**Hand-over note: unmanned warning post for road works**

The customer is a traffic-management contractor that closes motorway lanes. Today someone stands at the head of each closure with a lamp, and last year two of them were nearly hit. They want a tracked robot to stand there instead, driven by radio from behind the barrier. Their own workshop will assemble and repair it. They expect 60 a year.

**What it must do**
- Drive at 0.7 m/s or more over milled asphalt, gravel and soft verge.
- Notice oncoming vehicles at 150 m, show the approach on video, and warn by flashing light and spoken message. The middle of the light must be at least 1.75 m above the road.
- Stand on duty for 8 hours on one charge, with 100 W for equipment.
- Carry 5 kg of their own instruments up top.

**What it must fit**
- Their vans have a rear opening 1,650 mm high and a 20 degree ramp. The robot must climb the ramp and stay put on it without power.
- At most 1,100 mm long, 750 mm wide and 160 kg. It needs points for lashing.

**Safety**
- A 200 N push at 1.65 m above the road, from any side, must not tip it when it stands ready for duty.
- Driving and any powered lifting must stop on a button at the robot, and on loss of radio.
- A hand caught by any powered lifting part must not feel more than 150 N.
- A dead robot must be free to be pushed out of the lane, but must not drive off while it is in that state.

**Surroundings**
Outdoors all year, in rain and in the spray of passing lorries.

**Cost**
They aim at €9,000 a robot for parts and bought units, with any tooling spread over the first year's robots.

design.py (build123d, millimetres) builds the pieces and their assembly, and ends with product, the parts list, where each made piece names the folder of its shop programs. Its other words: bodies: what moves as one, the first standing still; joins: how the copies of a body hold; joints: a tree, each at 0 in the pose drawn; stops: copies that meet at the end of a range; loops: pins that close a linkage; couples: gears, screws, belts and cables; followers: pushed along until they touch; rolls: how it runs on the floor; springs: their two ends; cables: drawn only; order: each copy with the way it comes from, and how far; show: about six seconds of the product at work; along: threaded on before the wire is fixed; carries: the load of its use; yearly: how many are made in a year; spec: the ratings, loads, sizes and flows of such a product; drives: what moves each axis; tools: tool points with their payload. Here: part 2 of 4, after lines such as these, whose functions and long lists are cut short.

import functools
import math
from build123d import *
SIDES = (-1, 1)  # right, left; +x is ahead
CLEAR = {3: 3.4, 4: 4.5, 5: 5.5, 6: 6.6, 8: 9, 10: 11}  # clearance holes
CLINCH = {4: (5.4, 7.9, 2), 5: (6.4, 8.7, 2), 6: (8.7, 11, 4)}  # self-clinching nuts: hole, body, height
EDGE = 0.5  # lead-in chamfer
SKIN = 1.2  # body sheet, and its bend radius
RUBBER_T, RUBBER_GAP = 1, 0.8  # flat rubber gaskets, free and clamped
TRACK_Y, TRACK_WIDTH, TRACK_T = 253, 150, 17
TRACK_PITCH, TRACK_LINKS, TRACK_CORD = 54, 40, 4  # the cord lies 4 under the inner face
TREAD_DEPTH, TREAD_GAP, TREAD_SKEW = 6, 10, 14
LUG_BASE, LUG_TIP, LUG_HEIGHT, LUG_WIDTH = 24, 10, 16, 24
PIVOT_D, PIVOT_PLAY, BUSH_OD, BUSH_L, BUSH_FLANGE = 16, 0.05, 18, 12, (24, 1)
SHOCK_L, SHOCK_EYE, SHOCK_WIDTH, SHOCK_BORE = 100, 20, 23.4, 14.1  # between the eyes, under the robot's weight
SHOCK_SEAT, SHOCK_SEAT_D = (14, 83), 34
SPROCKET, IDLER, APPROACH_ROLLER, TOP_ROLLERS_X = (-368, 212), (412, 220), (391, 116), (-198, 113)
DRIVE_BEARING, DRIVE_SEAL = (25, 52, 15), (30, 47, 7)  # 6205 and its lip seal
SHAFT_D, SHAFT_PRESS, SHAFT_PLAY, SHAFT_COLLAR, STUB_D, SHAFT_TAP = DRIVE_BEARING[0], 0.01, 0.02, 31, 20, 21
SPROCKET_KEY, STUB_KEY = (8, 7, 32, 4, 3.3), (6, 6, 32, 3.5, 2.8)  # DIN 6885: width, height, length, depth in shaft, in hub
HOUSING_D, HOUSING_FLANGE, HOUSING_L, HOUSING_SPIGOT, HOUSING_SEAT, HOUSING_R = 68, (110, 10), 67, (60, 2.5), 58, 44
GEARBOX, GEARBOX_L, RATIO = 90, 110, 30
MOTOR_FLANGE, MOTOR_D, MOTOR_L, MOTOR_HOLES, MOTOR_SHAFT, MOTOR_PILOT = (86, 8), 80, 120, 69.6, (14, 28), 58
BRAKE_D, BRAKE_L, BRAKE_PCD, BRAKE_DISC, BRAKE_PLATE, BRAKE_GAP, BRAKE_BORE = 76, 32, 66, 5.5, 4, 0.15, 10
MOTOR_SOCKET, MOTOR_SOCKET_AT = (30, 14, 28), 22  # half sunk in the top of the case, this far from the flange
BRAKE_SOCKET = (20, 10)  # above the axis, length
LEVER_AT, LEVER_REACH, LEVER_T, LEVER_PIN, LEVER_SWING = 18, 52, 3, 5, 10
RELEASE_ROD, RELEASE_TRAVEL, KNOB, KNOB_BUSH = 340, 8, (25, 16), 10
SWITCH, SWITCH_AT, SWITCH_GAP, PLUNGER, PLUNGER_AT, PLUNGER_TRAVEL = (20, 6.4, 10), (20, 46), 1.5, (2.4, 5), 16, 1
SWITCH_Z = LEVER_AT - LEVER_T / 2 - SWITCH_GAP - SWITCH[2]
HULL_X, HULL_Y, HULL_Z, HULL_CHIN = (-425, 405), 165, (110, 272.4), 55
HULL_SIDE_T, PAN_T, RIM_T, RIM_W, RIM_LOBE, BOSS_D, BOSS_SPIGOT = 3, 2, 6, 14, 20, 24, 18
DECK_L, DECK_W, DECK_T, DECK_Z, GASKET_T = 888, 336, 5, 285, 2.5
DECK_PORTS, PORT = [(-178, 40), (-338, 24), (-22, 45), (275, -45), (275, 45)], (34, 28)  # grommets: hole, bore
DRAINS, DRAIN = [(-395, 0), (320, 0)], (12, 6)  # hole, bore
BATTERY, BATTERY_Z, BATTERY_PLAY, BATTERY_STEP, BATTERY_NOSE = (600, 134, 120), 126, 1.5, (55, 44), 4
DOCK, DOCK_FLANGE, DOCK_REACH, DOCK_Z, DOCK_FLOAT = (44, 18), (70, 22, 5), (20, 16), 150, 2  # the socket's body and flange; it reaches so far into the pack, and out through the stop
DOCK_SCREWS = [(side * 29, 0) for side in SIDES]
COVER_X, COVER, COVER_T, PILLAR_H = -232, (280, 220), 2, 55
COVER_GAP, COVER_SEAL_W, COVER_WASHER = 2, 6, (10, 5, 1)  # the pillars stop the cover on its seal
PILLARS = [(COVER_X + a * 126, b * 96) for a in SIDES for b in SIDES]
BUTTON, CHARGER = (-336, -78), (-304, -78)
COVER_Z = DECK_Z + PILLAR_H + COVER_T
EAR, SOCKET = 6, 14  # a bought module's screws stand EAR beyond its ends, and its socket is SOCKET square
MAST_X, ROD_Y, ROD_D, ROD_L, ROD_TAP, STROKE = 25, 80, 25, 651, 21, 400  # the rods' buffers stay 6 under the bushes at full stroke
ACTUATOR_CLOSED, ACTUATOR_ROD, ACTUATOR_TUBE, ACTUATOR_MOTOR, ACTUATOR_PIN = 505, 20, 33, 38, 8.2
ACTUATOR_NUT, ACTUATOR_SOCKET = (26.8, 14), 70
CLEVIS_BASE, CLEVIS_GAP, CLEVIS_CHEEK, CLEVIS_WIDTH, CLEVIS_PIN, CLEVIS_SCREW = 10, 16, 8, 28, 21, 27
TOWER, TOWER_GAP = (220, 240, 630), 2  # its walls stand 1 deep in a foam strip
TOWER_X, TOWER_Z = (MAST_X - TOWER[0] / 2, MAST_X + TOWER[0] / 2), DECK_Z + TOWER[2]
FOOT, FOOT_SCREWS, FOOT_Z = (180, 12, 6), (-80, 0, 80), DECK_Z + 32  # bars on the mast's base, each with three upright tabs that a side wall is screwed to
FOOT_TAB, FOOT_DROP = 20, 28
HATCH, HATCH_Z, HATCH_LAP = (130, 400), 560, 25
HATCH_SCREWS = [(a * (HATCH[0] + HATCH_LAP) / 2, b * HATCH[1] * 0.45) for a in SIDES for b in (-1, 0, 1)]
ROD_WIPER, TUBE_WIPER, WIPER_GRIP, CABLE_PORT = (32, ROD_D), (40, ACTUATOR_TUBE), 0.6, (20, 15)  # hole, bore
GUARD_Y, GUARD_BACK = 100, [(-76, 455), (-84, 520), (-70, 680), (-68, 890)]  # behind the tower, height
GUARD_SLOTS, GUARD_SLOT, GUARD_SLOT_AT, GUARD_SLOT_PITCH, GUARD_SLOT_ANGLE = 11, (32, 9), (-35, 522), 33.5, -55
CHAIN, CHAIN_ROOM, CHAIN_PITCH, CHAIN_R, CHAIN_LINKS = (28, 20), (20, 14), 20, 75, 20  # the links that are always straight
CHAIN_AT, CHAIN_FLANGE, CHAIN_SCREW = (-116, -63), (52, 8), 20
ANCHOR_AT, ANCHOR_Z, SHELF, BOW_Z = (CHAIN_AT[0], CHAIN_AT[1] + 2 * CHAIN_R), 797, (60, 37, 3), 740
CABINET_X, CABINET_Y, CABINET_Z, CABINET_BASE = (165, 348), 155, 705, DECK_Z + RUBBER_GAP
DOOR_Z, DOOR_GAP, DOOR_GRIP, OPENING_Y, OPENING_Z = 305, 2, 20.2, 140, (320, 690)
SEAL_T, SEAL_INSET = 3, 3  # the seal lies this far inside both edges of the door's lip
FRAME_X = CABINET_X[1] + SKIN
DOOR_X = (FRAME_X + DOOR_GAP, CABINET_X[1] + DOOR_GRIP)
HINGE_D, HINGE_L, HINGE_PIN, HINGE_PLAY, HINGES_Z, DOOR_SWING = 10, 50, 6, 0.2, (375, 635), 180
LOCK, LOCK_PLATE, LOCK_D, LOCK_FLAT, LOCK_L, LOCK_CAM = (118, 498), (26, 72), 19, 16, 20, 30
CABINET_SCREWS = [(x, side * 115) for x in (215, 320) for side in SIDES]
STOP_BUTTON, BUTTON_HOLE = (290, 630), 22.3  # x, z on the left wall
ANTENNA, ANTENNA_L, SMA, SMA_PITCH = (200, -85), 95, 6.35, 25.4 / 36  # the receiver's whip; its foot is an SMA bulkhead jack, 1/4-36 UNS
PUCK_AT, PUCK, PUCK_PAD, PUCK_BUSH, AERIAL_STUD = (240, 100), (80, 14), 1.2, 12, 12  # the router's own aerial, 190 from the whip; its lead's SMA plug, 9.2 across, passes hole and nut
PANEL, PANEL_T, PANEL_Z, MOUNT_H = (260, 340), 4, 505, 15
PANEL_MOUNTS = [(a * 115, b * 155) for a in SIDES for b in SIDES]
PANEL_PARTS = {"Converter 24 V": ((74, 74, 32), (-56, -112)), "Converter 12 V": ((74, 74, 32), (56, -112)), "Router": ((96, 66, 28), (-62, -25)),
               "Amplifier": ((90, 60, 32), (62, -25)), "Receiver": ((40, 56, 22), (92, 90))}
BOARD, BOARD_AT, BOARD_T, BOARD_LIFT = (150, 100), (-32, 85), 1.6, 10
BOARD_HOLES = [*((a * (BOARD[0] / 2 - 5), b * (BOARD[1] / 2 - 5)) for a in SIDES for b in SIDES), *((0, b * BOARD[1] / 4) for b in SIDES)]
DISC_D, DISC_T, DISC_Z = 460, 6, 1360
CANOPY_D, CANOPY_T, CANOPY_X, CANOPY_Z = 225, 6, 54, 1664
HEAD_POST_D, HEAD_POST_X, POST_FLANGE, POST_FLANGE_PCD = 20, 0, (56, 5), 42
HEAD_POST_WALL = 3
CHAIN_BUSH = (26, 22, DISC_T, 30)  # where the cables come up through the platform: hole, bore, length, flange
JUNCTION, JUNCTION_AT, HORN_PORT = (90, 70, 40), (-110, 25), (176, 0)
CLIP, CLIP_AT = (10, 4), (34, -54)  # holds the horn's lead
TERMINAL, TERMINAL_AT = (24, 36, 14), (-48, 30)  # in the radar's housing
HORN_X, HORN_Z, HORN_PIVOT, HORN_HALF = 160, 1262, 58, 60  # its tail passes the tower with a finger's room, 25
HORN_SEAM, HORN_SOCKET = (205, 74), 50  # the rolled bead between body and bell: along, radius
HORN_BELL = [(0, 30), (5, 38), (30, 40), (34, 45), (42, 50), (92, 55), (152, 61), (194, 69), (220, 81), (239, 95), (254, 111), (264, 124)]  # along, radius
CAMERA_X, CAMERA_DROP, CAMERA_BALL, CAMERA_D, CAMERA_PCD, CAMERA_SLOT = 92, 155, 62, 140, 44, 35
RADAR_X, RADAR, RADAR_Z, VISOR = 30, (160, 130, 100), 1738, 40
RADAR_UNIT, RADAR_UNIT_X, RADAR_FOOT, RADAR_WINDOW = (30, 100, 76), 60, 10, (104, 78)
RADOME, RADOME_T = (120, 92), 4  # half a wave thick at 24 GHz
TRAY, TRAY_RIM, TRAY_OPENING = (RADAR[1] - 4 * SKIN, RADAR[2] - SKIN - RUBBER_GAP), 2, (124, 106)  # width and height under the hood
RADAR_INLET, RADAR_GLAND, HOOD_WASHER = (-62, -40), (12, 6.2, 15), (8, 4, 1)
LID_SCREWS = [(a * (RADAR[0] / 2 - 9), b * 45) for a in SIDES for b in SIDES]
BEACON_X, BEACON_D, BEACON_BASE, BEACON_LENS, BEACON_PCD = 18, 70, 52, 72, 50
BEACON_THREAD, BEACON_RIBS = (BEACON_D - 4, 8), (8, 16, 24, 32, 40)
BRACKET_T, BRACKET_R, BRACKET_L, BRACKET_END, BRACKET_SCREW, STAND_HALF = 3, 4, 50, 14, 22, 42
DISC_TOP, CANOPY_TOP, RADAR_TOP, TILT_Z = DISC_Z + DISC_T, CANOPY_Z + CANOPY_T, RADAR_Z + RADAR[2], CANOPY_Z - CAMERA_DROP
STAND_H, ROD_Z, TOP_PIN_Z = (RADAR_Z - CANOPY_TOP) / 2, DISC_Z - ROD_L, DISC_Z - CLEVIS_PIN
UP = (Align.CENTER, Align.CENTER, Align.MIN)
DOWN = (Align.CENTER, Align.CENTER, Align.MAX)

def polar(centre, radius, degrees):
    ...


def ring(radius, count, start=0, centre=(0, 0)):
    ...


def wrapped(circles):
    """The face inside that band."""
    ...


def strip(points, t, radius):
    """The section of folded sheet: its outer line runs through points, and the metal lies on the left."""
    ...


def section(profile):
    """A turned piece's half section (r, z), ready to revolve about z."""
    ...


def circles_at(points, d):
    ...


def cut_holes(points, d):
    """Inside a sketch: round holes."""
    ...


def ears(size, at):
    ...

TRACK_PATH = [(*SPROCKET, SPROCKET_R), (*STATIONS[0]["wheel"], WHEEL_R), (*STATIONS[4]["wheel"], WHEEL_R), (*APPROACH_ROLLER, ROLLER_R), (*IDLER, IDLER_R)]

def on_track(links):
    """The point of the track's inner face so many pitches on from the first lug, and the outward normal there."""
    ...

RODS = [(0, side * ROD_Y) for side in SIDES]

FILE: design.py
def make_tower_foot():
    """The origin is the middle screw."""
    with BuildPart() as foot:
        with BuildSketch():
            with Locations((0, -FOOT_DROP)):
                Rectangle(*FOOT[:2], align=(Align.CENTER, Align.MIN))
            with Locations(*[(x, 0) for x in FOOT_SCREWS]):
                Rectangle(FOOT_TAB, FOOT_DROP, align=(Align.CENTER, Align.MAX))
                Circle(FOOT_TAB / 2)
                Circle(3, mode=Mode.SUBTRACT)
        extrude(amount=FOOT[2])
    return foot.part


def wall_seal(size, t):
    """A foam strip; walls of thickness t come down in its middle."""
    with BuildPart() as seal:
        with BuildSketch():
            RectangleRounded(*(outside - t + COVER_SEAL_W for outside in size), 2)
            RectangleRounded(*(outside - t - COVER_SEAL_W for outside in size), 2, mode=Mode.SUBTRACT)
        extrude(amount=SEAL_T)
    return seal.part


def make_tower_seal():
    return wall_seal(TOWER[:2], SKIN)


def hatch_outline():
    with BuildSketch() as outline:
        RectangleRounded(HATCH[0] + 2 * HATCH_LAP, HATCH[1] + 2 * HATCH_LAP, 10)
        cut_holes(HATCH_SCREWS, CLEAR[4])
    return outline.sketch


def make_tower_hatch():
    with BuildPart() as hatch:
        extrude(hatch_outline(), amount=SKIN)
    return hatch.part


def make_hatch_gasket():
    with BuildPart() as gasket:
        with BuildSketch():
            add(hatch_outline())
            RectangleRounded(*HATCH, 12, mode=Mode.SUBTRACT)
        extrude(amount=RUBBER_T)
    return gasket.part


def make_guard_cheek():
    x, z = GUARD_SLOT_AT
    with BuildPart() as cheek:
        with BuildSketch():
            with BuildLine():
                Polyline((0, GUARD_BACK[0][1]), (0, GUARD_BACK[-1][1]), *reversed(GUARD_BACK), close=True)
            make_face()
            with Locations(*[(x, z + k * GUARD_SLOT_PITCH) for k in range(GUARD_SLOTS)]):
                SlotOverall(*GUARD_SLOT, rotation=GUARD_SLOT_ANGLE, mode=Mode.SUBTRACT)
        extrude(amount=SKIN)
    return cheek.part


def make_guard_back():
    with BuildPart() as back:
        with BuildSketch(Plane.XZ):
            add(strip([GUARD_BACK[-1], *GUARD_BACK[-2::-1]], SKIN, SKIN))
        extrude(amount=GUARD_Y - SKIN, both=True)
    return back.part


def chain_screws(centre):
    return [(centre[0] + side * CHAIN_SCREW, centre[1]) for side in SIDES]


def make_chain_shelf():
    """The origin is the chain's axis; the cables are laid into the slot from the side."""
    with BuildPart() as shelf:
        with BuildSketch():
            with Locations((TOWER_X[0] - ANCHOR_AT[0], GUARD_Y - SKIN - ANCHOR_AT[1])):
                Rectangle(*SHELF[:2], align=(Align.MAX, Align.MAX))
            with Locations((0, CHAIN_ROOM[1] / 2)):
                RectangleRounded(CHAIN_ROOM[0] + 4, 2 * SHELF[1], 4, align=(Align.CENTER, Align.MAX), mode=Mode.SUBTRACT)
            cut_holes(chain_screws((0, 0)), CLEAR[4])
        extrude(amount=SHELF[2])
    return shelf.part


# Cabinet and covers

def make_cabinet_shell():
    (rear, front), low = CABINET_X, CABINET_BASE + SKIN
    with BuildPart() as shell:
        with BuildSketch(Plane.XY.offset(low)):
            add(strip([(front, CABINET_Y), (rear, CABINET_Y), (rear, -CABINET_Y), (front, -CABINET_Y)], SKIN, SKIN))
        extrude(amount=CABINET_Z - SKIN - low)
        with BuildSketch(Plane.YZ.offset(rear)):
            add(circles_at([(y, PANEL_Z + z) for y, z in PANEL_MOUNTS], CLEAR[4]))
        extrude(amount=SKIN, mode=Mode.SUBTRACT)
        with BuildSketch(Plane.XZ.offset(-CABINET_Y)):
            add(circles_at([STOP_BUTTON], BUTTON_HOLE))
        extrude(amount=SKIN, mode=Mode.SUBTRACT)
    return shell.part


def cabinet_plan():
    with BuildSketch() as plan:
        with Locations((CABINET_X[0], 0)):
            Rectangle(FRAME_X - CABINET_X[0], 2 * CABINET_Y, align=(Align.MIN, Align.CENTER))
        fillet(plan.vertices().group_by(Axis.X)[0], 2 * SKIN)
    return plan.sketch


def cabinet_base(t):
    with BuildPart() as base:
        with BuildSketch():
            add(cabinet_plan())
            cut_holes(CABINET_SCREWS, CLEAR[6])
            cut_holes(DECK_PORTS[3:], PORT[0] + 8)
        extrude(amount=t)
    return base.part


def make_cabinet_floor():
    return cabinet_base(SKIN)


def make_cabinet_gasket():
    return cabinet_base(RUBBER_T)


def make_cabinet_roof():
    with BuildPart() as roof:
        with BuildSketch():
            add(cabinet_plan())
            cut_holes([ANTENNA], CLEAR[6])
            cut_holes([PUCK_AT], PUCK_BUSH + 0.3)
        extrude(amount=SKIN)
    return roof.part


def door_frame(half, low, high, t, lap):
    with BuildPart() as frame:
        with BuildSketch():
            with Locations((0, (low + high) / 2)):
                Rectangle(2 * half, high - low)
            with Locations((0, sum(OPENING_Z) / 2)):
                RectangleRounded(2 * (OPENING_Y + lap), OPENING_Z[1] - OPENING_Z[0] + 2 * lap, 6, mode=Mode.SUBTRACT)
        extrude(amount=t)
    return frame.part


def make_cabinet_frame():
    return door_frame(CABINET_Y, CABINET_BASE + SKIN, CABINET_Z - SKIN, SKIN, 0)


def make_door_lip():
    return door_frame(CABINET_Y, DOOR_Z, CABINET_Z, SKIN, SEAL_INSET)


def make_door_seal():
    return door_frame(CABINET_Y - SEAL_INSET, DOOR_Z + SEAL_INSET, CABINET_Z - SEAL_INSET, SEAL_T, 2 * SEAL_INSET)


def lid(length, width, depth, t):
    """It is folded down on the two sides along x, and its outer face is z = 0. A cheek, welded all along its seam, shuts each end and makes up the length."""
    with BuildPart() as channel:
        with BuildSketch(Plane.YZ):
            add(strip([(width / 2, -depth), (width / 2, 0), (-width / 2, 0), (-width / 2, -depth)], t, t))
        extrude(amount=length / 2 - t, both=True)
    return channel.part


def lid_cheek(width, depth, t):
    with BuildPart() as cheek:
        with BuildSketch() as outline:
            Rectangle(width, depth, align=(Align.CENTER, Align.MAX))
            fillet(outline.vertices().group_by(Axis.Y)[-1], 2 * t)
        extrude(amount=t)
    return cheek.part


DOOR, COVER_DEPTH = (CABINET_Z - DOOR_Z, 2 * CABINET_Y, DOOR_X[1] - DOOR_X[0] - SKIN), COVER_Z - DECK_Z - COVER_GAP


def make_cabinet_door():
    middle = (DOOR_Z + CABINET_Z) / 2
    with BuildPart() as door:
        add(lid(*DOOR, SKIN), rotation=(0, 0, 90))
        with BuildSketch():
            with Locations((LOCK[0], LOCK[1] - middle)):  # the cam lock's double-D hole
                Circle(LOCK_D / 2 + 0.1)
                Rectangle(2 * LOCK_D, LOCK_FLAT + 0.2, mode=Mode.INTERSECT)
        extrude(amount=-SKIN, mode=Mode.SUBTRACT)
    return door.part


def make_door_cheek():
    return lid_cheek(*DOOR[1:], SKIN)


def make_rear_cover():
    with BuildPart() as cover:
        add(lid(*COVER, COVER_DEPTH, COVER_T))
        for places, d in ((PILLARS, CLEAR[5]), ([BUTTON], BUTTON_HOLE), ([CHARGER], 20.2)):
            extrude(circles_at([(x - COVER_X, y) for x, y in places], d), amount=-COVER_T, mode=Mode.SUBTRACT)
    return cover.part


def make_cover_cheek():
    return lid_cheek(COVER[1], COVER_DEPTH, COVER_T)


def make_cover_seal():
    return wall_seal(COVER, COVER_T)


PANEL_SCREWS = [p for size, at in PANEL_PARTS.values() for p in ears(size, at)]
BOARD_POSTS = [(BOARD_AT[0] + x, BOARD_AT[1] + y) for x, y in BOARD_HOLES]


def make_electronics_plate():
    with BuildPart() as plate:
        with BuildSketch():
            RectangleRounded(*PANEL, 8)
            cut_holes(PANEL_MOUNTS, CLEAR[4])
            cut_holes(PANEL_SCREWS, 4)
            cut_holes(BOARD_POSTS, 3)
            with Locations(*[(BOARD_AT[0] + side * BOARD[0] / 4, BOARD_AT[1]) for side in SIDES]):  # air behind the board
                RectangleRounded(BOARD[0] / 3, BOARD[1] - 30, 8, mode=Mode.SUBTRACT)
        extrude(amount=PANEL_T)
    return plate.part


def make_control_board():
    with BuildPart() as board:
        with BuildSketch():
            Rectangle(*BOARD)
            cut_holes(BOARD_HOLES, 3.2)
        extrude(amount=BOARD_T)
    return board.part


# Head

def flange_screws(centre):
    return ring(POST_FLANGE_PCD / 2, 4, 45, centre)


HORN_SCREWS = [(HORN_X + HORN_PIVOT, side * BRACKET_SCREW) for side in SIDES]
STAND_SCREWS = [(RADAR_X, side * BRACKET_SCREW) for side in SIDES]
CLEVIS_SCREWS = [(MAST_X, side * CLEVIS_SCREW) for side in SIDES]
CAMERA_SCREWS = ring(CAMERA_PCD / 2, 3, 0, (CAMERA_X, 0))
INSTRUMENT_HOLES = [(MAST_X + a * 60, side * y) for side in SIDES for a in SIDES for y in (110, 180)]  # for the buyer's M6 screws and nuts


def make_platform():
    with BuildPart() as disc:
        with BuildSketch():
            with Locations((MAST_X, 0)):
                Circle(DISC_D / 2)
            cut_holes([(MAST_X, y) for _, y in RODS], 10.5)
            cut_holes(CLEVIS_SCREWS + INSTRUMENT_HOLES, CLEAR[6])
            cut_holes([CHAIN_AT], CHAIN_BUSH[0])
            cut_holes(chain_screws(CHAIN_AT), CLEAR[4])
            cut_holes([HORN_PORT], CABLE_PORT[0])
            cut_holes(flange_screws((HEAD_POST_X, 0)) + HORN_SCREWS, 5)
            cut_holes([*ears(JUNCTION, JUNCTION_AT), CLIP_AT], 4)
        extrude(amount=DISC_T)
    return disc.part


def make_canopy():
    with BuildPart() as disc:
        with BuildSketch():
            with Locations((CANOPY_X, 0)):
                Circle(CANOPY_D / 2)
            cut_holes(CAMERA_SCREWS, CLEAR[4])
            cut_holes(flange_screws((HEAD_POST_X, 0)) + STAND_SCREWS, 5)
        extrude(amount=CANOPY_T)
    return disc.part


def make_post_flange():
    with BuildPart() as flange:
        with BuildSketch():
            Circle(POST_FLANGE[0] / 2)
            cut_holes([(0, 0)], HEAD_POST_D + 0.3)
            cut_holes(flange_screws((0, 0)), CLEAR[5])
        extrude(amount=POST_FLANGE[1])
    return flange.part


def make_head_post():
    with BuildPart() as post:
        Cylinder(HEAD_POST_D / 2, CANOPY_Z - DISC_TOP, align=UP)
        Cylinder(HEAD_POST_D / 2 - HEAD_POST_WALL, CANOPY_Z - DISC_TOP, align=UP, mode=Mode.SUBTRACT)
    return post.part


def bracket(half, height):
    """A U that stands on its web, half wide inside, with an M6 pivot at height."""
    outer, root = half + BRACKET_T, 6 * BRACKET_T
    with BuildPart() as u:
        with BuildSketch(Plane.YZ):
            add(strip([(-outer, height + BRACKET_END), (-outer, 0), (outer, 0), (outer, height + BRACKET_END)], BRACKET_T, BRACKET_R))
        extrude(amount=BRACKET_L / 2, both=True)
        with BuildSketch(Plane.XZ):
            add(wrapped([(0, height, BRACKET_END), *((side * (BRACKET_L / 2 - 2), z, 2) for side, z in ((-1, root), (-1, -root), (1, -root), (1, root)))]))
            cut_holes([(0, height)], CLEAR[6])
        extrude(amount=outer, both=True, mode=Mode.INTERSECT)
        extrude(circles_at([(0, side * BRACKET_SCREW) for side in SIDES], CLEAR[5]), amount=BRACKET_T, mode=Mode.SUBTRACT)
    return u.part


def make_horn_bracket():
    return bracket(HORN_HALF, DISC_Z - HORN_Z)


def make_radar_stand():
    return bracket(STAND_HALF, STAND_H)


def make_radar_yoke():
    return bracket(STAND_HALF - BRACKET_T, STAND_H)


# The radar's housing has its origin in the middle of its underside. Tray, cheeks and rim are welded into a box, and the hood shuts it on a gasket.
RADAR_SCREWS = [(RADAR_UNIT_X, side * 35) for side in SIDES]
TRAY_WALL, WINDOW_Z = TRAY[1] - TRAY_RIM, SKIN + RADAR_FOOT + RADAR_UNIT[2] / 2


def make_radar_tray():
    x = RADAR[0] / 2
    with BuildPart() as body:
        with BuildSketch(Plane.XZ):
            add(strip([(-x, TRAY_WALL), (-x, 0), (x, 0), (x, TRAY_WALL)], SKIN, SKIN))
        extrude(amount=TRAY[0] / 2 - SKIN, both=True)
        with BuildSketch():
            add(circles_at([(0, y) for _, y in STAND_SCREWS], CLINCH[5][0]))
            add(circles_at(RADAR_SCREWS + ears(TERMINAL, TERMINAL_AT), CLEAR[4]))
            add(circles_at([RADAR_INLET], RADAR_GLAND[0] + 0.3))
        extrude(amount=SKIN, mode=Mode.SUBTRACT)
        with BuildSketch(Plane.YZ.offset(x)):
            with Locations((0, WINDOW_Z)):
                RectangleRounded(*RADAR_WINDOW, 6)
        extrude(amount=-SKIN, mode=Mode.SUBTRACT)
    return body.part


def make_radar_cheek():
    with BuildPart() as cheek:
        with BuildSketch() as outline:
            Rectangle(RADAR[0], TRAY_WALL, align=(Align.CENTER, Align.MIN))
            fillet(outline.vertices().group_by(Axis.Y)[0], 2 * SKIN)
        extrude(amount=SKIN)
    return cheek.part


def tray_rim(hole, t):
    with BuildPart() as rim:
        with BuildSketch():
            Rectangle(RADAR[0], TRAY[0])
            RectangleRounded(*TRAY_OPENING, 4, mode=Mode.SUBTRACT)
            cut_holes(LID_SCREWS, hole)
        extrude(amount=t)
    return rim.part


def make_radar_rim():
    return tray_rim(CLINCH[4][0], TRAY_RIM)


def make_hood_gasket():
    return tray_rim(CLEAR[4], RUBBER_T)


BEACON_SCREWS, BEACON_PORT = ring(BEACON_PCD / 2, 3), 14


def make_beacon_gasket():
    with BuildPart() as gasket:
        with BuildSketch():
            Circle(BEACON_D / 2)
            cut_holes([(0, 0)], BEACON_PORT)
            cut_holes(BEACON_SCREWS, CLEAR[4])
        extrude(amount=RUBBER_T)
    return gasket.part


def make_radar_hood():
    x, y, top = RADAR[0] / 2, RADAR[1] / 2, RADAR[2]
    with BuildPart() as hood:
        with BuildSketch(Plane.YZ):
            add(strip([(y, 0), (y, top), (-y, top), (-y, 0)], SKIN, SKIN))
        extrude(amount=x + VISOR, both=True)
        with BuildSketch(Plane.XZ) as cheek:
            Polygon((-x, 0), (x + 6, 0), (x + 6, top - 20), (x + VISOR, top - 9), (x + VISOR, top), (-x, top), align=None)
            fillet(cheek.vertices().filter_by(lambda v: v.Y < top - 1), 4)
        extrude(amount=y, both=True, mode=Mode.INTERSECT)
        with BuildSketch(Plane.XY.offset(top)):
            add(circles_at(LID_SCREWS + ring(BEACON_PCD / 2, 3, 0, (BEACON_X - RADAR_X, 0)), CLEAR[4]))
            add(circles_at([(BEACON_X - RADAR_X, 0)], BEACON_PORT))
        extrude(amount=-SKIN, mode=Mode.SUBTRACT)
    return hood.part


def make_radome():
    with BuildPart() as pane:
        with BuildSketch():
            RectangleRounded(*RADOME, 4)
        extrude(amount=RADOME_T)
    return pane.part


# Bought units

def make_track():
    offset_by = lambda t: [(x, y, r + t) for x, y, r in TRACK_PATH]
    seats = lambda steps: [Location(point, normal) for point, normal in map(on_track, steps)]  # +x outward, +y along the track
    with BuildPart() as track:
        with BuildSketch():
            add(wrapped(offset_by(TRACK_T)))
            add(wrapped(offset_by(0)), mode=Mode.SUBTRACT)
        extrude(amount=TRACK_WIDTH / 2, both=True)
        with BuildSketch():
            with Locations(*seats(range(TRACK_LINKS))):
                Polygon((3, -LUG_BASE / 2), (3, LUG_BASE / 2), (0, LUG_BASE / 2), (-LUG_HEIGHT, LUG_TIP / 2), (-LUG_HEIGHT, -LUG_TIP / 2), (0, -LUG_BASE / 2), align=None)
        extrude(amount=LUG_WIDTH / 2, both=True)
        for side, phase in zip(SIDES, (0, 0.25)):  # a staggered chevron tread
            with BuildPart(mode=Mode.PRIVATE) as groove:
                with BuildSketch(Plane.YZ.offset(TRACK_T - TREAD_DEPTH)):
                    Polygon(*((y + TREAD_SKEW * (z / TRACK_WIDTH * 2 - 0.5), side * z) for y, z in ((-TREAD_GAP / 2, 2), (TREAD_GAP / 2, 2), (TREAD_GAP / 2, TRACK_WIDTH / 2 + 1), (-TREAD_GAP / 2, TRACK_WIDTH / 2 + 1))), align=None)
                extrude(amount=TREAD_DEPTH + 2, dir=(1, 0, 0))
            with Locations(*seats([k / 2 + phase for k in range(2 * TRACK_LINKS)])):
                add(groove.part, mode=Mode.SUBTRACT)
    return track.part


def shock_end(eye, seat, way):
    """An eye across y, its neck and the spring's seat."""
    with BuildPart() as end:
        with Locations(Location((0, 0, eye), (90, 0, 0))):
            Cylinder(SHOCK_EYE / 2, SHOCK_WIDTH)
        with Locations((0, 0, (eye + seat) / 2)):
            Cylinder(7, abs(seat - eye))
        with Locations((0, 0, seat - way * 1.5)):
            Cylinder(SHOCK_SEAT_D / 2, 3)
        with Locations(Location((0, 0, eye), (90, 0, 0))):
            Cylinder(SHOCK_BORE / 2, SHOCK_WIDTH, mode=Mode.SUBTRACT)
    return end.part


def make_shock_rod():
    low = SHOCK_SEAT[0]
    with BuildPart() as rod:
        add(shock_end(0, low, 1))
        revolve(section([(0, low), (4, low), (4, low + 34), (6.9, low + 34), (6.9, low + 42), (0, low + 42)]), Axis.Z)
    return rod.part


def make_shock_body(arm):
    (low, high), end = SHOCK_SEAT, SHOCK_SEAT[0] + arm["bump"]
    floor = low + 34 - arm["sag"]
    with BuildPart() as body:
        add(shock_end(SHOCK_L, high, -1))
        revolve(section([(4.05, end), (10, end), (10, high), (0, high), (0, high - 4), (7, high - 4), (7, floor), (4.05, floor)]), Axis.Z)
    return body.part


def make_coil(outside, wire, fitted):
    """A coil spring, drawn as the tube that it fills"""
    return plain_ring(outside, outside - 2 * wire, fitted)


def plain_ring(outside, bore, length):
    with BuildPart() as part:
        Cylinder(outside / 2, length, align=UP)
        Cylinder(bore / 2, length, align=UP, mode=Mode.SUBTRACT)
    return part.part


def make_bearing_inner(bore, outside, width):
    return plain_ring(bore + 0.32 * (outside - bore), bore, width)


def make_bearing_outer(bore, outside, width):
    return plain_ring(outside, bore + 0.32 * (outside - bore) + 0.1, width)


def make_pivot_bush():
    """It is sold oversize for an H7 bore, and drawn as pressed in"""
    r, (flange, t) = BUSH_OD / 2, BUSH_FLANGE
    with BuildPart() as bush:
        revolve(section([(PIVOT_D / 2, t - BUSH_L), (r - 0.4, t - BUSH_L), (r, t - BUSH_L + 0.8), (r, 0), (flange / 2, 0), (flange / 2, t), (PIVOT_D / 2, t)]), Axis.Z)
    return bush.part


def make_shaft_seal():
    r, big, w = DRIVE_SEAL[0] / 2, DRIVE_SEAL[1] / 2, DRIVE_SEAL[2]
    with BuildPart() as seal:
        revolve(section([(r, 0.3), (r + 1.5, 0), (big - 0.6, 0), (big, 0.7), (big, w), (big - 2.2, w), (big - 2.2, 2), (r + 2.5, 2), (r + 2.5, w - 0.5), (r + 1.5, w - 0.5), (r, w - 1.8), (r, w - 2.2), (r + 1.4, 2), (r, 0.8)]), Axis.Z)
    return seal.part


def make_key(width, height, length, *depths):
    with BuildPart() as key:
        with BuildSketch():
            SlotOverall(length, width)
        extrude(amount=height)
        chamfer(key.faces().sort_by(Axis.Z)[0].edges() + key.faces().sort_by(Axis.Z)[-1].edges(), 0.3)
    return key.part


# The gearbox's origin is its output axis on the mounting face; the motor goes on at +x.
GEAR_INPUT = Plane((0, 0, -GEARBOX / 2), x_dir=(0, 1, 0), z_dir=(1, 0, 0))
MOTOR_SCREWS = [(a * MOTOR_HOLES / 2, b * MOTOR_HOLES / 2) for a in SIDES for b in SIDES]
BRAKE_SCREWS = ring(BRAKE_PCD / 2, 3, 90)


def make_gearbox_case():
    with BuildPart() as case:
        with BuildSketch():
            RectangleRounded(GEARBOX, GEARBOX, 8)
        extrude(amount=-GEARBOX)
        add(plain_ring(DRIVE_BEARING[1] - 0.04, 46, HULL_SIDE_T))  # the pilot, which holds the inner bearing
        with Locations(GEAR_INPUT):
            Cylinder(MOTOR_D / 2, GEARBOX_L, align=UP)
        with BuildSketch(GEAR_INPUT.offset(GEARBOX_L)):
            RectangleRounded(MOTOR_FLANGE[0], MOTOR_FLANGE[0], 6)
            cut_holes(MOTOR_SCREWS, 5)
        extrude(amount=-14)
        with Locations((0, 0, -GEARBOX / 2)):
            Cylinder(38, GEARBOX - 20, mode=Mode.SUBTRACT)
            Cylinder(17.55, GEARBOX, mode=Mode.SUBTRACT)
        for radius, start, end in ((17, 0, GEARBOX_L), (MOTOR_PILOT / 2 + 0.05, 45.9, 76.1), (MOTOR_PILOT / 2 + 0.05, GEARBOX_L - 3, GEARBOX_L)):
            with Locations(GEAR_INPUT.offset(start)):
                Cylinder(radius, end - start, align=UP, mode=Mode.SUBTRACT)
        extrude(circles_at(ring(HOUSING_R, 4, 45), 8), amount=-16, mode=Mode.SUBTRACT)
    return case.part


def make_gearbox_output():
    r, wheel = STUB_D / 2, -GEARBOX / 2 - 17
    with BuildPart() as output:
        revolve(section([(r, -1), (17.5, -1), (17.5, -10.1), (20, -10.1), (20, -14), (17.5, -14), (17.5, wheel), (36, wheel), (36, wheel - 8), (20, wheel - 10), (20, 10.1 - GEARBOX), (17.5, 10.1 - GEARBOX), (17.5, 2 - GEARBOX), (r, 2 - GEARBOX)]), Axis.Z)
        Box(r + STUB_KEY[4], STUB_KEY[0], GEARBOX, align=(Align.MIN, Align.CENTER, Align.MAX), mode=Mode.SUBTRACT)
    return output.part


def make_gearbox_input():
    """Bevel pinion, planet stages and the keyed hub for the motor's shaft."""
    end, bore = GEARBOX_L - 4, MOTOR_SHAFT[0] / 2
    with BuildPart() as pinion:
        revolve(section([(0, 21), (11, 21), (16, 34), (9, 34), (9, 46), (MOTOR_PILOT / 2, 46), (MOTOR_PILOT / 2, 76), (15, 76), (15, end), (bore, end), (bore, GEARBOX_L - MOTOR_SHAFT[1] - 1), (0, GEARBOX_L - MOTOR_SHAFT[1] - 1)]), Axis.Z)
        with Locations((0, bore, end)):
            Box(5, 4.6, MOTOR_SHAFT[1] - 4, align=DOWN, mode=Mode.SUBTRACT)
    return pinion.part


def make_motor_stator():
    shaft, r = MOTOR_SHAFT[0] / 2 + 0.05, MOTOR_D / 2
    with BuildPart() as stator:
        revolve(section([(shaft, -2.5), (MOTOR_PILOT / 2, -2.5), (MOTOR_PILOT / 2, 0), (r, 0), (r, MOTOR_L - 1), (r - 1, MOTOR_L), (shaft, MOTOR_L), (shaft, MOTOR_L - 14), (25.4, MOTOR_L - 14), (25.4, 14), (shaft, 14)]), Axis.Z)
        with BuildSketch():
            RectangleRounded(MOTOR_FLANGE[0], MOTOR_FLANGE[0], 6)
            cut_holes(MOTOR_SCREWS, CLEAR[5])
            cut_holes([(0, 0)], MOTOR_PILOT - 10)
        extrude(amount=MOTOR_FLANGE[1])
        with Locations((0, r, MOTOR_SOCKET_AT)):
            Box(*MOTOR_SOCKET)  # for phases and Hall sensors
        with BuildSketch(Plane.XY.offset(MOTOR_L)):
            add(circles_at(BRAKE_SCREWS, 4))
        extrude(amount=-11, mode=Mode.SUBTRACT)
    return stator.part


def make_motor_rotor():
    shaft = MOTOR_SHAFT[0] / 2
    with BuildPart() as rotor:
        revolve(section([(0, -MOTOR_SHAFT[1]), (shaft, -MOTOR_SHAFT[1]), (shaft, 14.1), (25, 14.1), (25, MOTOR_L - 14.1), (shaft, MOTOR_L - 14.1), (shaft, MOTOR_L), (BRAKE_BORE / 2, MOTOR_L), (BRAKE_BORE / 2, MOTOR_L + 16), (0, MOTOR_L + 16)]), Axis.Z)
        with Locations((0, BRAKE_BORE / 2, MOTOR_L + 7)):
            Box(3, 2.4, 10)  # the brake hub's key
        with Locations((0, shaft, -MOTOR_SHAFT[1] / 2 - 2)):
            Box(5, 4, MOTOR_SHAFT[1] - 8)  # the gearbox's key
    return rotor.part


def make_brake_body():
    with BuildPart() as body:
        with Locations((0, 0, BRAKE_DISC + BRAKE_PLATE + BRAKE_GAP)):
            add(plain_ring(BRAKE_D, 19, BRAKE_L - BRAKE_DISC - BRAKE_PLATE - BRAKE_GAP))
        extrude(circles_at(BRAKE_SCREWS, 7), amount=BRAKE_L)
        extrude(circles_at(BRAKE_SCREWS, 4.3), amount=BRAKE_L, mode=Mode.SUBTRACT)
        with Locations((0, BRAKE_SOCKET[0], BRAKE_L)):
            Box(SOCKET, SOCKET, BRAKE_SOCKET[1], align=UP)  # four poles: coil and release switch
        seat, back, front = SWITCH_AT[1] - SWITCH[1] / 2, BRAKE_DISC + BRAKE_PLATE + BRAKE_GAP, LEVER_AT - LEVER_PIN - EDGE
        with BuildSketch(Plane.YZ.offset(SWITCH_AT[0])):  # the switch's bracket
            Polygon((seat / 2, back), (seat - 1.5, back), (seat - 1.5, SWITCH_Z), (seat, SWITCH_Z), (seat, front), (seat / 2, front), align=None)
        extrude(amount=SWITCH[0] / 2, both=True)
        with Locations(*[Location((side * BRAKE_D / 2, 0, LEVER_AT), (0, 90, 0)) for side in SIDES]):
            Cylinder(LEVER_PIN / 2 + 0.05, 12, mode=Mode.SUBTRACT)
    return body.part


def make_brake_lever():
    """The stirrup of the hand release, about its pins; the links that draw the plate back are inside the brake"""
    half, rise = BRAKE_D / 2 + 0.2, 2
    with BuildPart() as lever:
        with BuildSketch():
            with Locations((0, rise - half / 2)):
                SlotCenterToCenter(half, 2 * half + 4, rotation=90)
                SlotCenterToCenter(half, 2 * half, rotation=90, mode=Mode.SUBTRACT)
            with Locations((0, -LEVER_PIN)):
                Rectangle(2 * BRAKE_D, 2 * BRAKE_D, align=(Align.CENTER, Align.MAX), mode=Mode.SUBTRACT)
        extrude(amount=LEVER_PIN, both=True)
        with BuildSketch():
            with Locations((0, half + rise)):
                RectangleRounded(2 * SWITCH_AT[0], LEVER_REACH + 10 - half - rise, 1, align=(Align.CENTER, Align.MIN))
            with Locations((0, LEVER_REACH)):
                SlotOverall(9, 7, rotation=90, mode=Mode.SUBTRACT)
        extrude(amount=LEVER_T / 2, both=True)
        with Locations(*[Location((side * (half - 2), 0, 0), (0, 90, 0)) for side in SIDES]):
            Cylinder(LEVER_PIN / 2, 6)
    return lever.part


def make_release_switch():
    """It has its origin on the brake's axis, as its plunger has; contacts and spring are left off"""
    with BuildPart() as switch:
        with Locations((*SWITCH_AT, SWITCH_Z)):
            Box(*SWITCH, align=UP)
        with Locations((PLUNGER_AT, SWITCH_AT[1], SWITCH_Z + SWITCH[2])):
            Cylinder(PLUNGER[0] / 2 + 0.05, PLUNGER[1], align=DOWN, mode=Mode.SUBTRACT)
    return switch.part


def make_release_plunger():
    with BuildPart() as plunger:
        with Locations((PLUNGER_AT, SWITCH_AT[1], LEVER_AT - LEVER_T / 2)):
            Cylinder(PLUNGER[0] / 2, PLUNGER[1], align=DOWN)
        chamfer(plunger.edges().group_by(Axis.Z)[-1], EDGE)
    return plunger.part


def make_star_knob():
    d, height = KNOB
    with BuildPart() as knob:
        Cylinder(d / 4, height, align=UP)
        with BuildSketch(Plane.XY.offset(height / 2)):
            Circle(d / 2)
            cut_holes(ring(d / 2 + 1.5, 7), d / 3)
        extrude(amount=height / 2)
        Cylinder(3, KNOB_BUSH + 1, align=UP, mode=Mode.SUBTRACT)
    return knob.part


def make_brake_plate():
    with BuildPart() as plate:
        with BuildSketch(Plane.XY.offset(BRAKE_DISC)):
            Circle(BRAKE_D / 2 - 0.5)
            cut_holes([(0, 0)], 19)
            cut_holes(BRAKE_SCREWS, 7.4)
        extrude(amount=BRAKE_PLATE)
    return plate.part


def make_brake_disc():
    with BuildPart() as disc:
        revolve(section([(BRAKE_BORE / 2, 0), (28.5, 0), (28.5, BRAKE_DISC), (9, BRAKE_DISC), (9, 14), (BRAKE_BORE / 2, 14)]), Axis.Z)
        Box(3, BRAKE_BORE / 2 + 1.4, 14, align=(Align.CENTER, Align.MIN, Align.MIN), mode=Mode.SUBTRACT)
    return disc.part

def make_battery():
    """The handle lies in a step of its rear end, and the shrouded contacts in a pocket of its bevelled nose."""
    (length, width, height), (step, sill) = BATTERY, BATTERY_STEP
    with BuildPart() as pack:
        Box(length, width, height, align=UP)
        fillet(pack.edges().filter_by(Axis.X), BATTERY_NOSE + 1)
        chamfer(pack.faces().sort_by(Axis.X)[-1].edges(), BATTERY_NOSE)
        with Locations((-length / 2, 0, sill)):
            Box(step, width, height, align=(Align.MIN, Align.CENTER, Align.MIN), mode=Mode.SUBTRACT)
        with BuildSketch(Plane.YZ.offset(2 - length / 2)):
            with Locations((0, sill)):
                RectangleRounded(width - 14, 72, 14)
                RectangleRounded(width - 30, 56, 6, mode=Mode.SUBTRACT)
        extrude(amount=12)
        with BuildSketch(Plane.YZ.offset(length / 2)):
            with Locations((0, DOCK_Z - BATTERY_Z)):
                RectangleRounded(*(size + 2 * DOCK_FLOAT for size in DOCK_FLANGE[:2]), 4)
        extrude(amount=-DOCK_REACH[0], mode=Mode.SUBTRACT)
    return pack.part


def make_battery_socket():
    """Its flange lies on z = 0, and its nose points to the pack; the floating insert and its guide pins are left off"""
    with BuildPart() as socket:
        with BuildSketch(Plane.XY.offset(-DOCK_REACH[1])):
            RectangleRounded(*DOCK, 3)
        extrude(amount=sum(DOCK_REACH))
        chamfer(socket.edges().group_by(Axis.Z)[-1], DOCK_FLOAT)
        with BuildSketch():
            RectangleRounded(*DOCK_FLANGE[:2], 3)
            cut_holes(DOCK_SCREWS, 4)
        extrude(amount=DOCK_FLANGE[2])
    return socket.part


def make_module(size, finned=False, sockets=("top",)):
    """An electrical unit with two ears for M4 screws, and keyed sockets on its top or its side at +y."""
    length, width, height = size
    with BuildPart() as unit:
        with BuildSketch():
            RectangleRounded(length + 4 * EAR, min(width, 30), 4)
            cut_holes(ears(size, (0, 0)), CLEAR[4])
        extrude(amount=2)
        with BuildSketch():
            RectangleRounded(length, width, 3)
        extrude(amount=height)
        if finned:
            with Locations((0, 0, height)):
                with GridLocations(8, 0, int(length / 8) - 1, 1):
                    Box(4, width, 12, mode=Mode.SUBTRACT)
        with Locations(*[(0, 0, height) if face == "top" else (0, width / 2, height / 2) for face in sockets]):
            Box(0.7 * length, SOCKET, SOCKET)
    return unit.part


def make_actuator_housing():
    """The origin is the rear pin, which lies along y; the motor stands at -x."""
    top, low, high = ACTUATOR_CLOSED - 17, 14, 44
    with BuildPart() as housing:
        with BuildSketch(Plane.XY.offset(low)):
            with Locations((-ACTUATOR_MOTOR / 2, 0)):
                SlotCenterToCenter(ACTUATOR_MOTOR, ACTUATOR_MOTOR + 6)
        extrude(amount=high - low)
        fillet(housing.edges().group_by(Axis.Z)[0] + housing.edges().group_by(Axis.Z)[-1], 2.5)
        with BuildSketch(Plane.XZ):
            Rectangle(ACTUATOR_ROD, low + 1, align=(Align.CENTER, Align.MIN))
            Circle(ACTUATOR_ROD / 2)
            cut_holes([(0, 0)], ACTUATOR_PIN)
        extrude(amount=ACTUATOR_ROD / 2, both=True)
        r, bore, way, end = ACTUATOR_TUBE / 2, ACTUATOR_ROD / 2 + 0.15, ACTUATOR_NUT[0] / 2 + 0.1, high + STROKE + ACTUATOR_NUT[1]
        revolve(section([(way, high), (r, high), (r, top - 1), (r - 1, top), (bore, top), (bore, end), (way, end)]), Axis.Z)
        with Locations((-ACTUATOR_MOTOR, 0, high)):
            Cylinder(ACTUATOR_MOTOR / 2 - 2, 58, align=UP)
        with Locations((-ACTUATOR_MOTOR, ACTUATOR_MOTOR / 2 - 2, ACTUATOR_SOCKET)):
            Box(SOCKET, SOCKET, SOCKET)
    return housing.part


def make_actuator_rod():
    """The origin is the front pin, which lies along x."""
    with BuildPart() as rod:
        with Locations((0, 0, ACTUATOR_ROD / 2)):
            Cylinder(ACTUATOR_ROD / 2, ACTUATOR_CLOSED + ACTUATOR_ROD / 2 - 44, align=DOWN)
        chamfer(rod.edges().group_by(Axis.Z)[-1], 2)
        with Locations((0, 0, 44 - ACTUATOR_CLOSED)):
            Cylinder(ACTUATOR_NUT[0] / 2, ACTUATOR_NUT[1], align=UP)
        with Locations(*[(side * (CLEVIS_GAP / 2 + 2), 0, 0) for side in SIDES]):
            Box(4, ACTUATOR_ROD, 28, mode=Mode.SUBTRACT)  # flats, which the clevis grips
        Cylinder(ACTUATOR_PIN / 2, 2 * ACTUATOR_ROD, rotation=(0, 90, 0), mode=Mode.SUBTRACT)
    return rod.part


def make_horn():
    """A reflex horn along z, with a tapped boss on each side."""
    bell = [(r, z) for z, r in HORN_BELL]
    rim, end = bell[-1]
    with BuildPart() as horn:
        with BuildSketch(Plane.XZ):
            with BuildLine():
                Polyline((0, 0), *bell[:5])
                Spline(*bell[4:])
                Polyline(bell[-1], (rim + 2, end), (rim + 2, end + 2), (rim - 1.5, end + 2))
                Spline((rim - 1.5, end + 2), *((r - 2, z + 1) for r, z in bell[-2:4:-1]))
                Polyline((bell[5][0] - 2, bell[5][1] + 1), (30, bell[5][1] + 1), (36, end - 67))
                ThreePointArc((36, end - 67), (25, end - 42), (0, end - 32))
                Line((0, end - 32), (0, 0))
            make_face()
        revolve(axis=Axis.Z)
        with Locations((0, 0, HORN_SEAM[0])):
            add(plain_ring(2 * HORN_SEAM[1] + 7, 2 * HORN_SEAM[1] - 1, 4))
        with Locations(Location((0, HORN_SOCKET, HORN_PORT[0] - HORN_X), (-90, 0, 0))):
            Cylinder(SOCKET / 2, 20, align=DOWN)
        with Locations(Location((0, 0, HORN_PIVOT), (0, 90, 0))):
            Cylinder(12, 2 * HORN_HALF)
            with Locations(*[(0, 0, side * HORN_HALF) for side in SIDES]):
                Cylinder(3, 24, mode=Mode.SUBTRACT)
    return horn.part


# The camera's three parts have their origin where the pan and tilt axes cross.
CAMERA_RIM, CAMERA_NECK, CAMERA_SOCKET = 48, 27, (32, 136)  # the socket is on the neck's left: y, z


def make_camera_housing():
    r = CAMERA_D / 2
    with BuildPart() as housing:
        with BuildSketch(Plane.XZ):
            with BuildLine():
                Polyline((0, CAMERA_DROP), (CAMERA_NECK + 3, CAMERA_DROP), (CAMERA_NECK + 3, CAMERA_DROP - 8), (CAMERA_NECK, CAMERA_DROP - 10), (CAMERA_NECK, CAMERA_DROP - 30))
                Spline((CAMERA_NECK, CAMERA_DROP - 30), (45, CAMERA_DROP - 45), (62, CAMERA_DROP - 72), (r, CAMERA_RIM))
                Polyline((r, CAMERA_RIM), (56.1, CAMERA_RIM), (56.1, 72), (15.1, 72), (15.1, 100), (0, 100), (0, CAMERA_DROP))
            make_face()
        revolve(axis=Axis.Z)
        with Locations((0, *CAMERA_SOCKET)):
            Box(SOCKET, SOCKET + 2, SOCKET)
        with BuildSketch(Plane.XY.offset(CAMERA_DROP)):
            add(circles_at(ring(CAMERA_PCD / 2, 3), 4))
        extrude(amount=-10, mode=Mode.SUBTRACT)
    return housing.part


def make_camera_turret():
    r, top = CAMERA_D / 2, CAMERA_RIM - 0.2
    with BuildPart() as turret:
        with BuildSketch(Plane.XZ):
            with BuildLine():
                Polyline((0, -CAMERA_BALL), (0, 99.8), (15, 99.8), (15, 71.8), (56, 71.8), (56, top), (r, top), (r, top - 10), (CAMERA_BALL, top - 17), (CAMERA_BALL, 0))
                RadiusArc((CAMERA_BALL, 0), (0, -CAMERA_BALL), CAMERA_BALL)
            make_face()
        revolve(axis=Axis.Z)
        Cylinder(CAMERA_BALL + 0.5, 2 * CAMERA_SLOT, rotation=(90, 0, 0), mode=Mode.SUBTRACT)
        Box(CAMERA_D, 2 * CAMERA_SLOT, 2 * (top - 17), mode=Mode.SUBTRACT)
        Cylinder(10.05, 2 * CAMERA_SLOT + 21, rotation=(90, 0, 0), mode=Mode.SUBTRACT)
    return turret.part


def make_camera_head():
    face = CAMERA_BALL - 11
    with BuildPart() as head:
        Sphere(CAMERA_BALL - 0.5, rotation=(90, 0, 0))
        with Locations((face, 0, 0)):
            Box(2 * CAMERA_D, 2 * CAMERA_SLOT - 0.6, CAMERA_D, align=(Align.MAX, Align.CENTER, Align.CENTER), mode=Mode.INTERSECT)
        Cylinder(10, 2 * CAMERA_SLOT + 20, rotation=(90, 0, 0))
        with BuildSketch(Plane.YZ.offset(face)):  # lens and infrared lamps
            add(circles_at([(0, 10)], 34))
            add(circles_at([(-16, -17), (0, -22), (16, -17)], 11))
        extrude(amount=-2, mode=Mode.SUBTRACT)
    return head.part


def make_radar_unit():
    with BuildPart() as unit:
        with Locations((0, 0, RADAR_FOOT)):
            Box(*RADAR_UNIT, align=UP)
        fillet(unit.edges().filter_by(Axis.X), 5)
        Box(RADAR_UNIT[0] - 10, RADAR_UNIT[1] - 16, RADAR_FOOT, align=UP)
        with Locations((-RADAR_UNIT[0] / 2, 0, RADAR_FOOT + RADAR_UNIT[2] / 2)):
            Box(16, 40, 16)
        extrude(circles_at([(0, y) for _, y in RADAR_SCREWS], 4), amount=10, mode=Mode.SUBTRACT)
    return unit.part


def make_beacon_base():
    """Its socket reaches down through the hood, and the lens is screwed down onto its collar."""
    r, neck, top = BEACON_D / 2, BEACON_THREAD[0] / 2, BEACON_BASE + BEACON_THREAD[1]
    with BuildPart() as base:
        revolve(section([(0, -8), (5, -8), (5, 0), (r, 0), (r, BEACON_BASE - 7), (r + 1.5, BEACON_BASE - 6), (r + 1.5, BEACON_BASE), (neck, BEACON_BASE), (neck, top), (12, top), (12, top + 32), (0, top + 32)]), Axis.Z)
        extrude(circles_at(BEACON_SCREWS, 4), amount=10, mode=Mode.SUBTRACT)
    return base.part


def make_beacon_lens():
    with BuildPart() as lens:
        for r, height, mode in ((BEACON_D / 2, BEACON_LENS, Mode.ADD), (BEACON_THREAD[0] / 2, BEACON_LENS - 2, Mode.SUBTRACT)):
            with BuildSketch(Plane.XZ) as half:
                Rectangle(r, height, align=(Align.MIN, Align.MIN))
                fillet(half.vertices().group_by(Axis.X)[-1].sort_by(Axis.Y)[-1], r - 9)
            revolve(axis=Axis.Z, mode=mode)
        for z in BEACON_RIBS:
            revolve(section([(BEACON_D / 2 - 1, z - 3), (BEACON_D / 2 + 1, z), (BEACON_D / 2 - 1, z + 3)]), Axis.Z)
    return lens.part


def hinge_barrel(way, length, bore):
    """A weld-on barrel with its nose toward way x, against the wall at +y."""
    with BuildPart() as barrel:
        with BuildSketch():
            Circle(HINGE_D / 2)
            Polygon((0, 0), (way * HINGE_D / 2, 0), (way * 12, HINGE_D / 2), (0, HINGE_D / 2), align=None)
            cut_holes([(0, 0)], bore)
        extrude(amount=length / 2, both=True)
    return barrel.part


def make_hinge_knuckle():
    return hinge_barrel(-1, HINGE_L / 4, HINGE_PIN)


def make_hinge_socket():
    return hinge_barrel(1, HINGE_L / 2 - HINGE_PLAY, HINGE_PIN + HINGE_PLAY)


def make_hinge_pin():
    """It is grooved, and driven in flush for good; the grooves are left off"""
    with BuildPart() as pin:
        Cylinder(HINGE_PIN / 2, HINGE_L)
        chamfer(pin.edges().filter_by(GeomType.CIRCLE), EDGE)
    return pin.part


def make_lock_barrel():
    with BuildPart() as barrel:
        Cylinder(LOCK_D / 2, LOCK_L, align=DOWN)
        Box(LOCK_D, LOCK_FLAT, 2 * LOCK_L, mode=Mode.INTERSECT)
        with BuildSketch():
            RectangleRounded(*LOCK_PLATE, 8)
        extrude(amount=4)
        chamfer(barrel.edges().group_by(Axis.Z)[-1], 1)
        Cylinder(6.55, 3 * LOCK_L, mode=Mode.SUBTRACT)
    return barrel.part


def make_lock_plug():
    with BuildPart() as plug:
        with Locations((0, 0, 4)):
            Cylinder(6.5, DOOR_GRIP + 4, align=DOWN)
            Box(2.3, 7.8, 30, mode=Mode.SUBTRACT)
        Box(8, 8, DOOR_GRIP + 3, align=DOWN)
    return plug.part


def make_lock_cam():
    with BuildPart() as cam:
        with BuildSketch(Plane.XY.offset(-DOOR_GRIP)):
            with Locations(((LOCK_CAM - 9) / 2, 0)):
                RectangleRounded(LOCK_CAM + 9, 18, 5)
            Rectangle(8, 8, mode=Mode.SUBTRACT)
        extrude(amount=-3)
        face = cam.faces().sort_by(Axis.Z)[-1]
        chamfer(face.outer_wire().edges(), 3.5, 1.5, reference=face)  # the ramp that draws the door onto its seal
    return cam.part


def make_panel_nut(thread, flats, height):
    with BuildPart() as nut:
        with BuildSketch():
            RegularPolygon(flats / 2, 6, major_radius=False)
            Circle(thread / 2, mode=Mode.SUBTRACT)
        extrude(amount=height)
    return nut.part


def make_stop_body():
    with BuildPart() as body:
        revolve(section([(0, -47), (10.5, -47), (10.5, -13), (11, -13), (11, 0), (14.75, 0), (14.75, 10), (13.75, 11), (9.15, 11), (9.15, 5), (0, 5)]), Axis.Z)
    return body.part


def make_stop_head():
    with BuildPart() as head:
        with Locations((0, 0, 20)):
            Cylinder(20, 19, align=UP)
        fillet(head.edges().group_by(Axis.Z)[-1], 9)
        with Locations((0, 0, 10)):
            Cylinder(9, 10, align=UP)
    return head.part


def make_power_button():
    with BuildPart() as button:
        revolve(section([(0, -34), (9, -34), (9, -20), (11, -20), (11, 0), (12.5, 0), (12.5, 2), (9, 3), (9, 9), (8, 10), (0, 10)]), Axis.Z)
    return button.part


def make_charging_socket():
    with BuildPart() as socket:
        revolve(section([(0, -18), (8, -18), (8, -10), (10, -10), (10, 0), (12, 0), (12, 9), (11, 10), (0, 10)]), Axis.Z)  # with its cap on
    return socket.part


def make_antenna():
    with BuildPart() as stub:
        revolve(section([(0, -AERIAL_STUD), (SMA / 2, -AERIAL_STUD), (SMA / 2, 0), (6, 0), (6, 4), (4.5, 6), (4, 32), (1.2, 36), (1.2, ANTENNA_L - 5), (2, ANTENNA_L - 4), (2, ANTENNA_L), (0, ANTENNA_L)]), Axis.Z)
    return stub.part


def make_router_aerial():
    with BuildPart() as puck:
        Cylinder(PUCK[0] / 2, PUCK[1], align=UP)
        fillet(puck.edges().group_by(Axis.Z)[-1], PUCK[1] - 4)
        Cylinder(PUCK_BUSH / 2, AERIAL_STUD, align=DOWN)
    return puck.part


def make_grommet(hole, bore, panel):
    """The panel reaches down from z = 0; the tapered lip is pushed through it."""
    r, flange, b = hole / 2, hole / 2 + 2.5, bore / 2
    with BuildPart() as grommet:
        revolve(section([(b, 2), (flange - 1, 2), (flange, 1), (flange, 0), (r, 0), (r, -panel), (r + 1, -panel), (r + 1, -panel - 0.5), (r - 0.5, -panel - 3), (b, -panel - 3)]), Axis.Z)
    return grommet.part


def make_wiper(hole, rod):
    """It snaps into the roof as a grommet does, and its lip is WIPER_GRIP smaller than the rod."""
    r = rod / 2
    with BuildPart() as wiper:
        add(make_grommet(hole, rod + 1, SKIN))
        revolve(section([(r + 0.5, 2), (r + 3, 2), (r + 0.5, 5), (r - WIPER_GRIP / 2, 5)]), Axis.Z)
    return wiper.part


def make_drain_valve():
    """Its beak lets water out and none in; it is drawn as a cone"""
    neck = -PAN_T - 3
    with BuildPart() as valve:
        add(make_grommet(*DRAIN, PAN_T))
        revolve(section([(DRAIN[1] / 2, neck), (DRAIN[1] / 2 + 1.5, neck), (1, neck - 8), (0, neck - 8), (0, neck - 7)]), Axis.Z)
    return valve.part


def make_chain_anchor():
    """An end link with its flange on z = 0; the comb for the cable ties is left off."""
    with BuildPart() as end:
        Box(CHAIN_FLANGE[0], CHAIN[1], CHAIN_FLANGE[1], align=DOWN)
        Box(*CHAIN, CHAIN_PITCH, align=DOWN)
        Box(*CHAIN_ROOM, CHAIN_PITCH, align=DOWN, mode=Mode.SUBTRACT)
        extrude(circles_at(chain_screws((0, 0)), 4), amount=-CHAIN_FLANGE[1], mode=Mode.SUBTRACT)
    return end.part


def make_cable_chain():
    """The straight run; the links that roll through the bow are drawn among the cables"""
    pins = [(0, 0, -CHAIN_PITCH * (k + 1)) for k in range(CHAIN_LINKS)]
    with BuildPart() as link:
        Box(*CHAIN, CHAIN_PITCH, align=DOWN)
        chamfer(link.edges().filter_by(Axis.X), 2.5)
        Box(*CHAIN_ROOM, CHAIN_PITCH, align=DOWN, mode=Mode.SUBTRACT)
        with Locations((0, 0, 0), (0, 0, -CHAIN_PITCH)):
            Box(CHAIN_ROOM[0], CHAIN[1], CHAIN_PITCH / 2, mode=Mode.SUBTRACT)
        with Locations(*[Location((side * CHAIN[0] / 2, 0, -CHAIN_PITCH / 4), (0, 90, 0)) for side in SIDES]):
            Cylinder(3, 2, mode=Mode.SUBTRACT)
    with BuildPart() as chain:
        add(make_chain_anchor())
        with Locations(*pins):
            add(link.part)
    return chain.part


def make_cable_bush(hole, bore, length, flange):
    """The barbed ribs that hold it in its hole are left off"""
    with BuildPart() as bush:
        revolve(section([(bore / 2, -length), (hole / 2 - EDGE, -length), (hole / 2, 2 * EDGE - length), (hole / 2, 0), (flange / 2, 0), (flange / 2, 2), (bore / 2, 2)]), Axis.Z)
        fillet(bush.faces().sort_by(Axis.Z)[-1].inner_wires()[0].edges(), 1.5)
    return bush.part


def make_gland(thread, bore, flats):
    r = flats / 2
    with BuildPart() as gland:
        add(make_panel_nut(bore, flats, 5))
        revolve(section([(bore / 2, -8), (thread / 2, -8), (thread / 2, 8), (r, 8), (r, 18), (r - 3, 22), (bore / 2, 22)]), Axis.Z)
    return gland.part


def make_cord_grip():
    """The cord runs along x, CLIP[1] above the face and CLIP[0] beside the screw."""
    reach, height = CLIP
    with BuildPart() as clip:
        with BuildSketch(Plane.YZ):
            with Locations((reach, height)):
                Circle(height)
            with Locations((-5, 0)):
                Rectangle(reach + 5, 2, align=(Align.MIN, Align.MIN))
            cut_holes([CLIP], 5)
        extrude(amount=5, both=True)
        Cylinder(CLEAR[4] / 2, 5, mode=Mode.SUBTRACT)
    return clip.part


def make_rubber_mount():
    with BuildPart() as mount:
        revolve(section([(0, -10), (2, -10), (2, 0), (7.5, 0), (7.5, MOUNT_H), (2, MOUNT_H), (2, MOUNT_H - 6), (0, MOUNT_H - 6)]), Axis.Z)
    return mount.part


def make_standoff(m, flats, length, stud):
    with BuildPart() as post:
        with BuildSketch():
            RegularPolygon(flats / 2, 6, major_radius=False)
        extrude(amount=length)
        Cylinder(m / 2, stud, align=DOWN)
        with Locations((0, 0, length)):
            Cylinder(m / 2, 2.4 * m, align=DOWN, mode=Mode.SUBTRACT)
    return post.part


# Standard fasteners; a screw's shank points to -z from the face that bears

KEY_AF = {3: 2.5, 4: 3, 5: 4, 6: 5, 8: 6, 10: 8}
CAP_HEAD = {3: 5.5, 4: 7, 5: 8.5, 6: 10, 8: 13, 10: 16}
BUTTON_HEAD = {4: 7.6, 5: 9.5, 6: 10.5, 8: 14}
LOCK_NUT = {4: (7, 3.2, 5), 6: (10, 5.2, 7), 8: (13, 6.8, 9.2)}  # flats, thread, height


def socket_screw(m, length, head, key, depth):
    with BuildPart() as screw:
        revolve(section([(0, -length), (m / 2 - 0.5, -length), (m / 2, 0.5 - length), (m / 2, 0), *head, (0, head[-1][1])]), Axis.Z)
        with BuildSketch(Plane.XY.offset(head[-1][1])):
            RegularPolygon(key / 2, 6, major_radius=False)
        extrude(amount=-depth, mode=Mode.SUBTRACT)
    return screw.part


@functools.cache
def make_cap_screw(m, length):
    r = CAP_HEAD[m] / 2
    return socket_screw(m, length, [(r, 0), (r, 0.9 * m), (r - 0.1 * m, m)], KEY_AF[m], 0.55 * m)


@functools.cache
def make_button_screw(m, length):
    r, k = BUTTON_HEAD[m] / 2, 0.55 * m
    return socket_screw(m, length, [(r, 0), (r, 0.15 * k), (0.9 * r, 0.4 * k), (0.45 * r, k)], 0.62 * m, 0.6 * k)


@functools.cache
def make_flange_bolt():
    with BuildPart() as bolt:
        revolve(section([(0, -20), (4, -20), (5, -18.5), (5, 0), (11.15, 0), (11.15, 1.5), (7.4, 3.1), (0, 3.1)]), Axis.Z)
        with BuildSketch():
            RegularPolygon(7.5, 6, major_radius=False)
        extrude(amount=9.2)
    return bolt.part


def make_stud(m, length, align=DOWN):
    """Threaded rod, or a dowel."""
    with BuildPart() as stud:
        Cylinder(m / 2, length, align=align)
        chamfer(stud.edges().filter_by(GeomType.CIRCLE), 0.1 * m)
    return stud.part


@functools.cache
def make_lock_nut(m):
    flats, thread, height = LOCK_NUT[m]
    with BuildPart() as nut:
        add(make_panel_nut(m, flats, thread))
        add(plain_ring(0.92 * flats, m, height))
    return nut.part


@functools.cache
def make_clinch_nut(m):
    hole, body, height = CLINCH[m]
    with BuildPart() as nut:
        revolve(section([(m / 2, -0.9), (hole / 2, -0.9), (hole / 2, 0), (body / 2, 0), (body / 2, height), (m / 2, height)]), Axis.Z)
    return nut.part


# Places

FACES = (1, -1)  # outboard and inboard of a track's middle
X, Y, Z = (1, 0, 0), (0, 1, 0), (0, 0, 1)


def across(at, y, way, turn=0):
    """On the line along y through at = (x, z): the piece's z points way along y, and its x is turned up by turn."""
    x, z = polar((0, 0), 1, turn)
    return Location(Plane((at[0], y, at[1]), x_dir=(x, 0, z), z_dir=(0, way, 0)))


def upright(at, z, way=1):
    return Location(Plane((*at, z), x_dir=X, z_dir=(0, 0, way)))


def ahead(at, x, way=1):
    return Location(Plane((x, *at), x_dir=Y, z_dir=(way, 0, 0)))


def gear(side, at, out, face=1, turn=0):
    """In a track unit, out from its middle on that face, pointing away from the middle."""
    return across(at, side * (TRACK_Y + face * out), side * face, turn)


def sheet(y0, y1, at=(0, 0)):
    """A plate that is drawn in x and z, lying between y0 and y1."""
    return across(at, max(y0, y1), -1)


def gear_plate(side, face, out, t, at=(0, 0)):
    return sheet(side * (TRACK_Y + face * out), side * (TRACK_Y + face * (out + t)), at)


def drive(side, z=0, turn=0):
    return across(SPROCKET, side * (HULL_Y + z), side, turn)
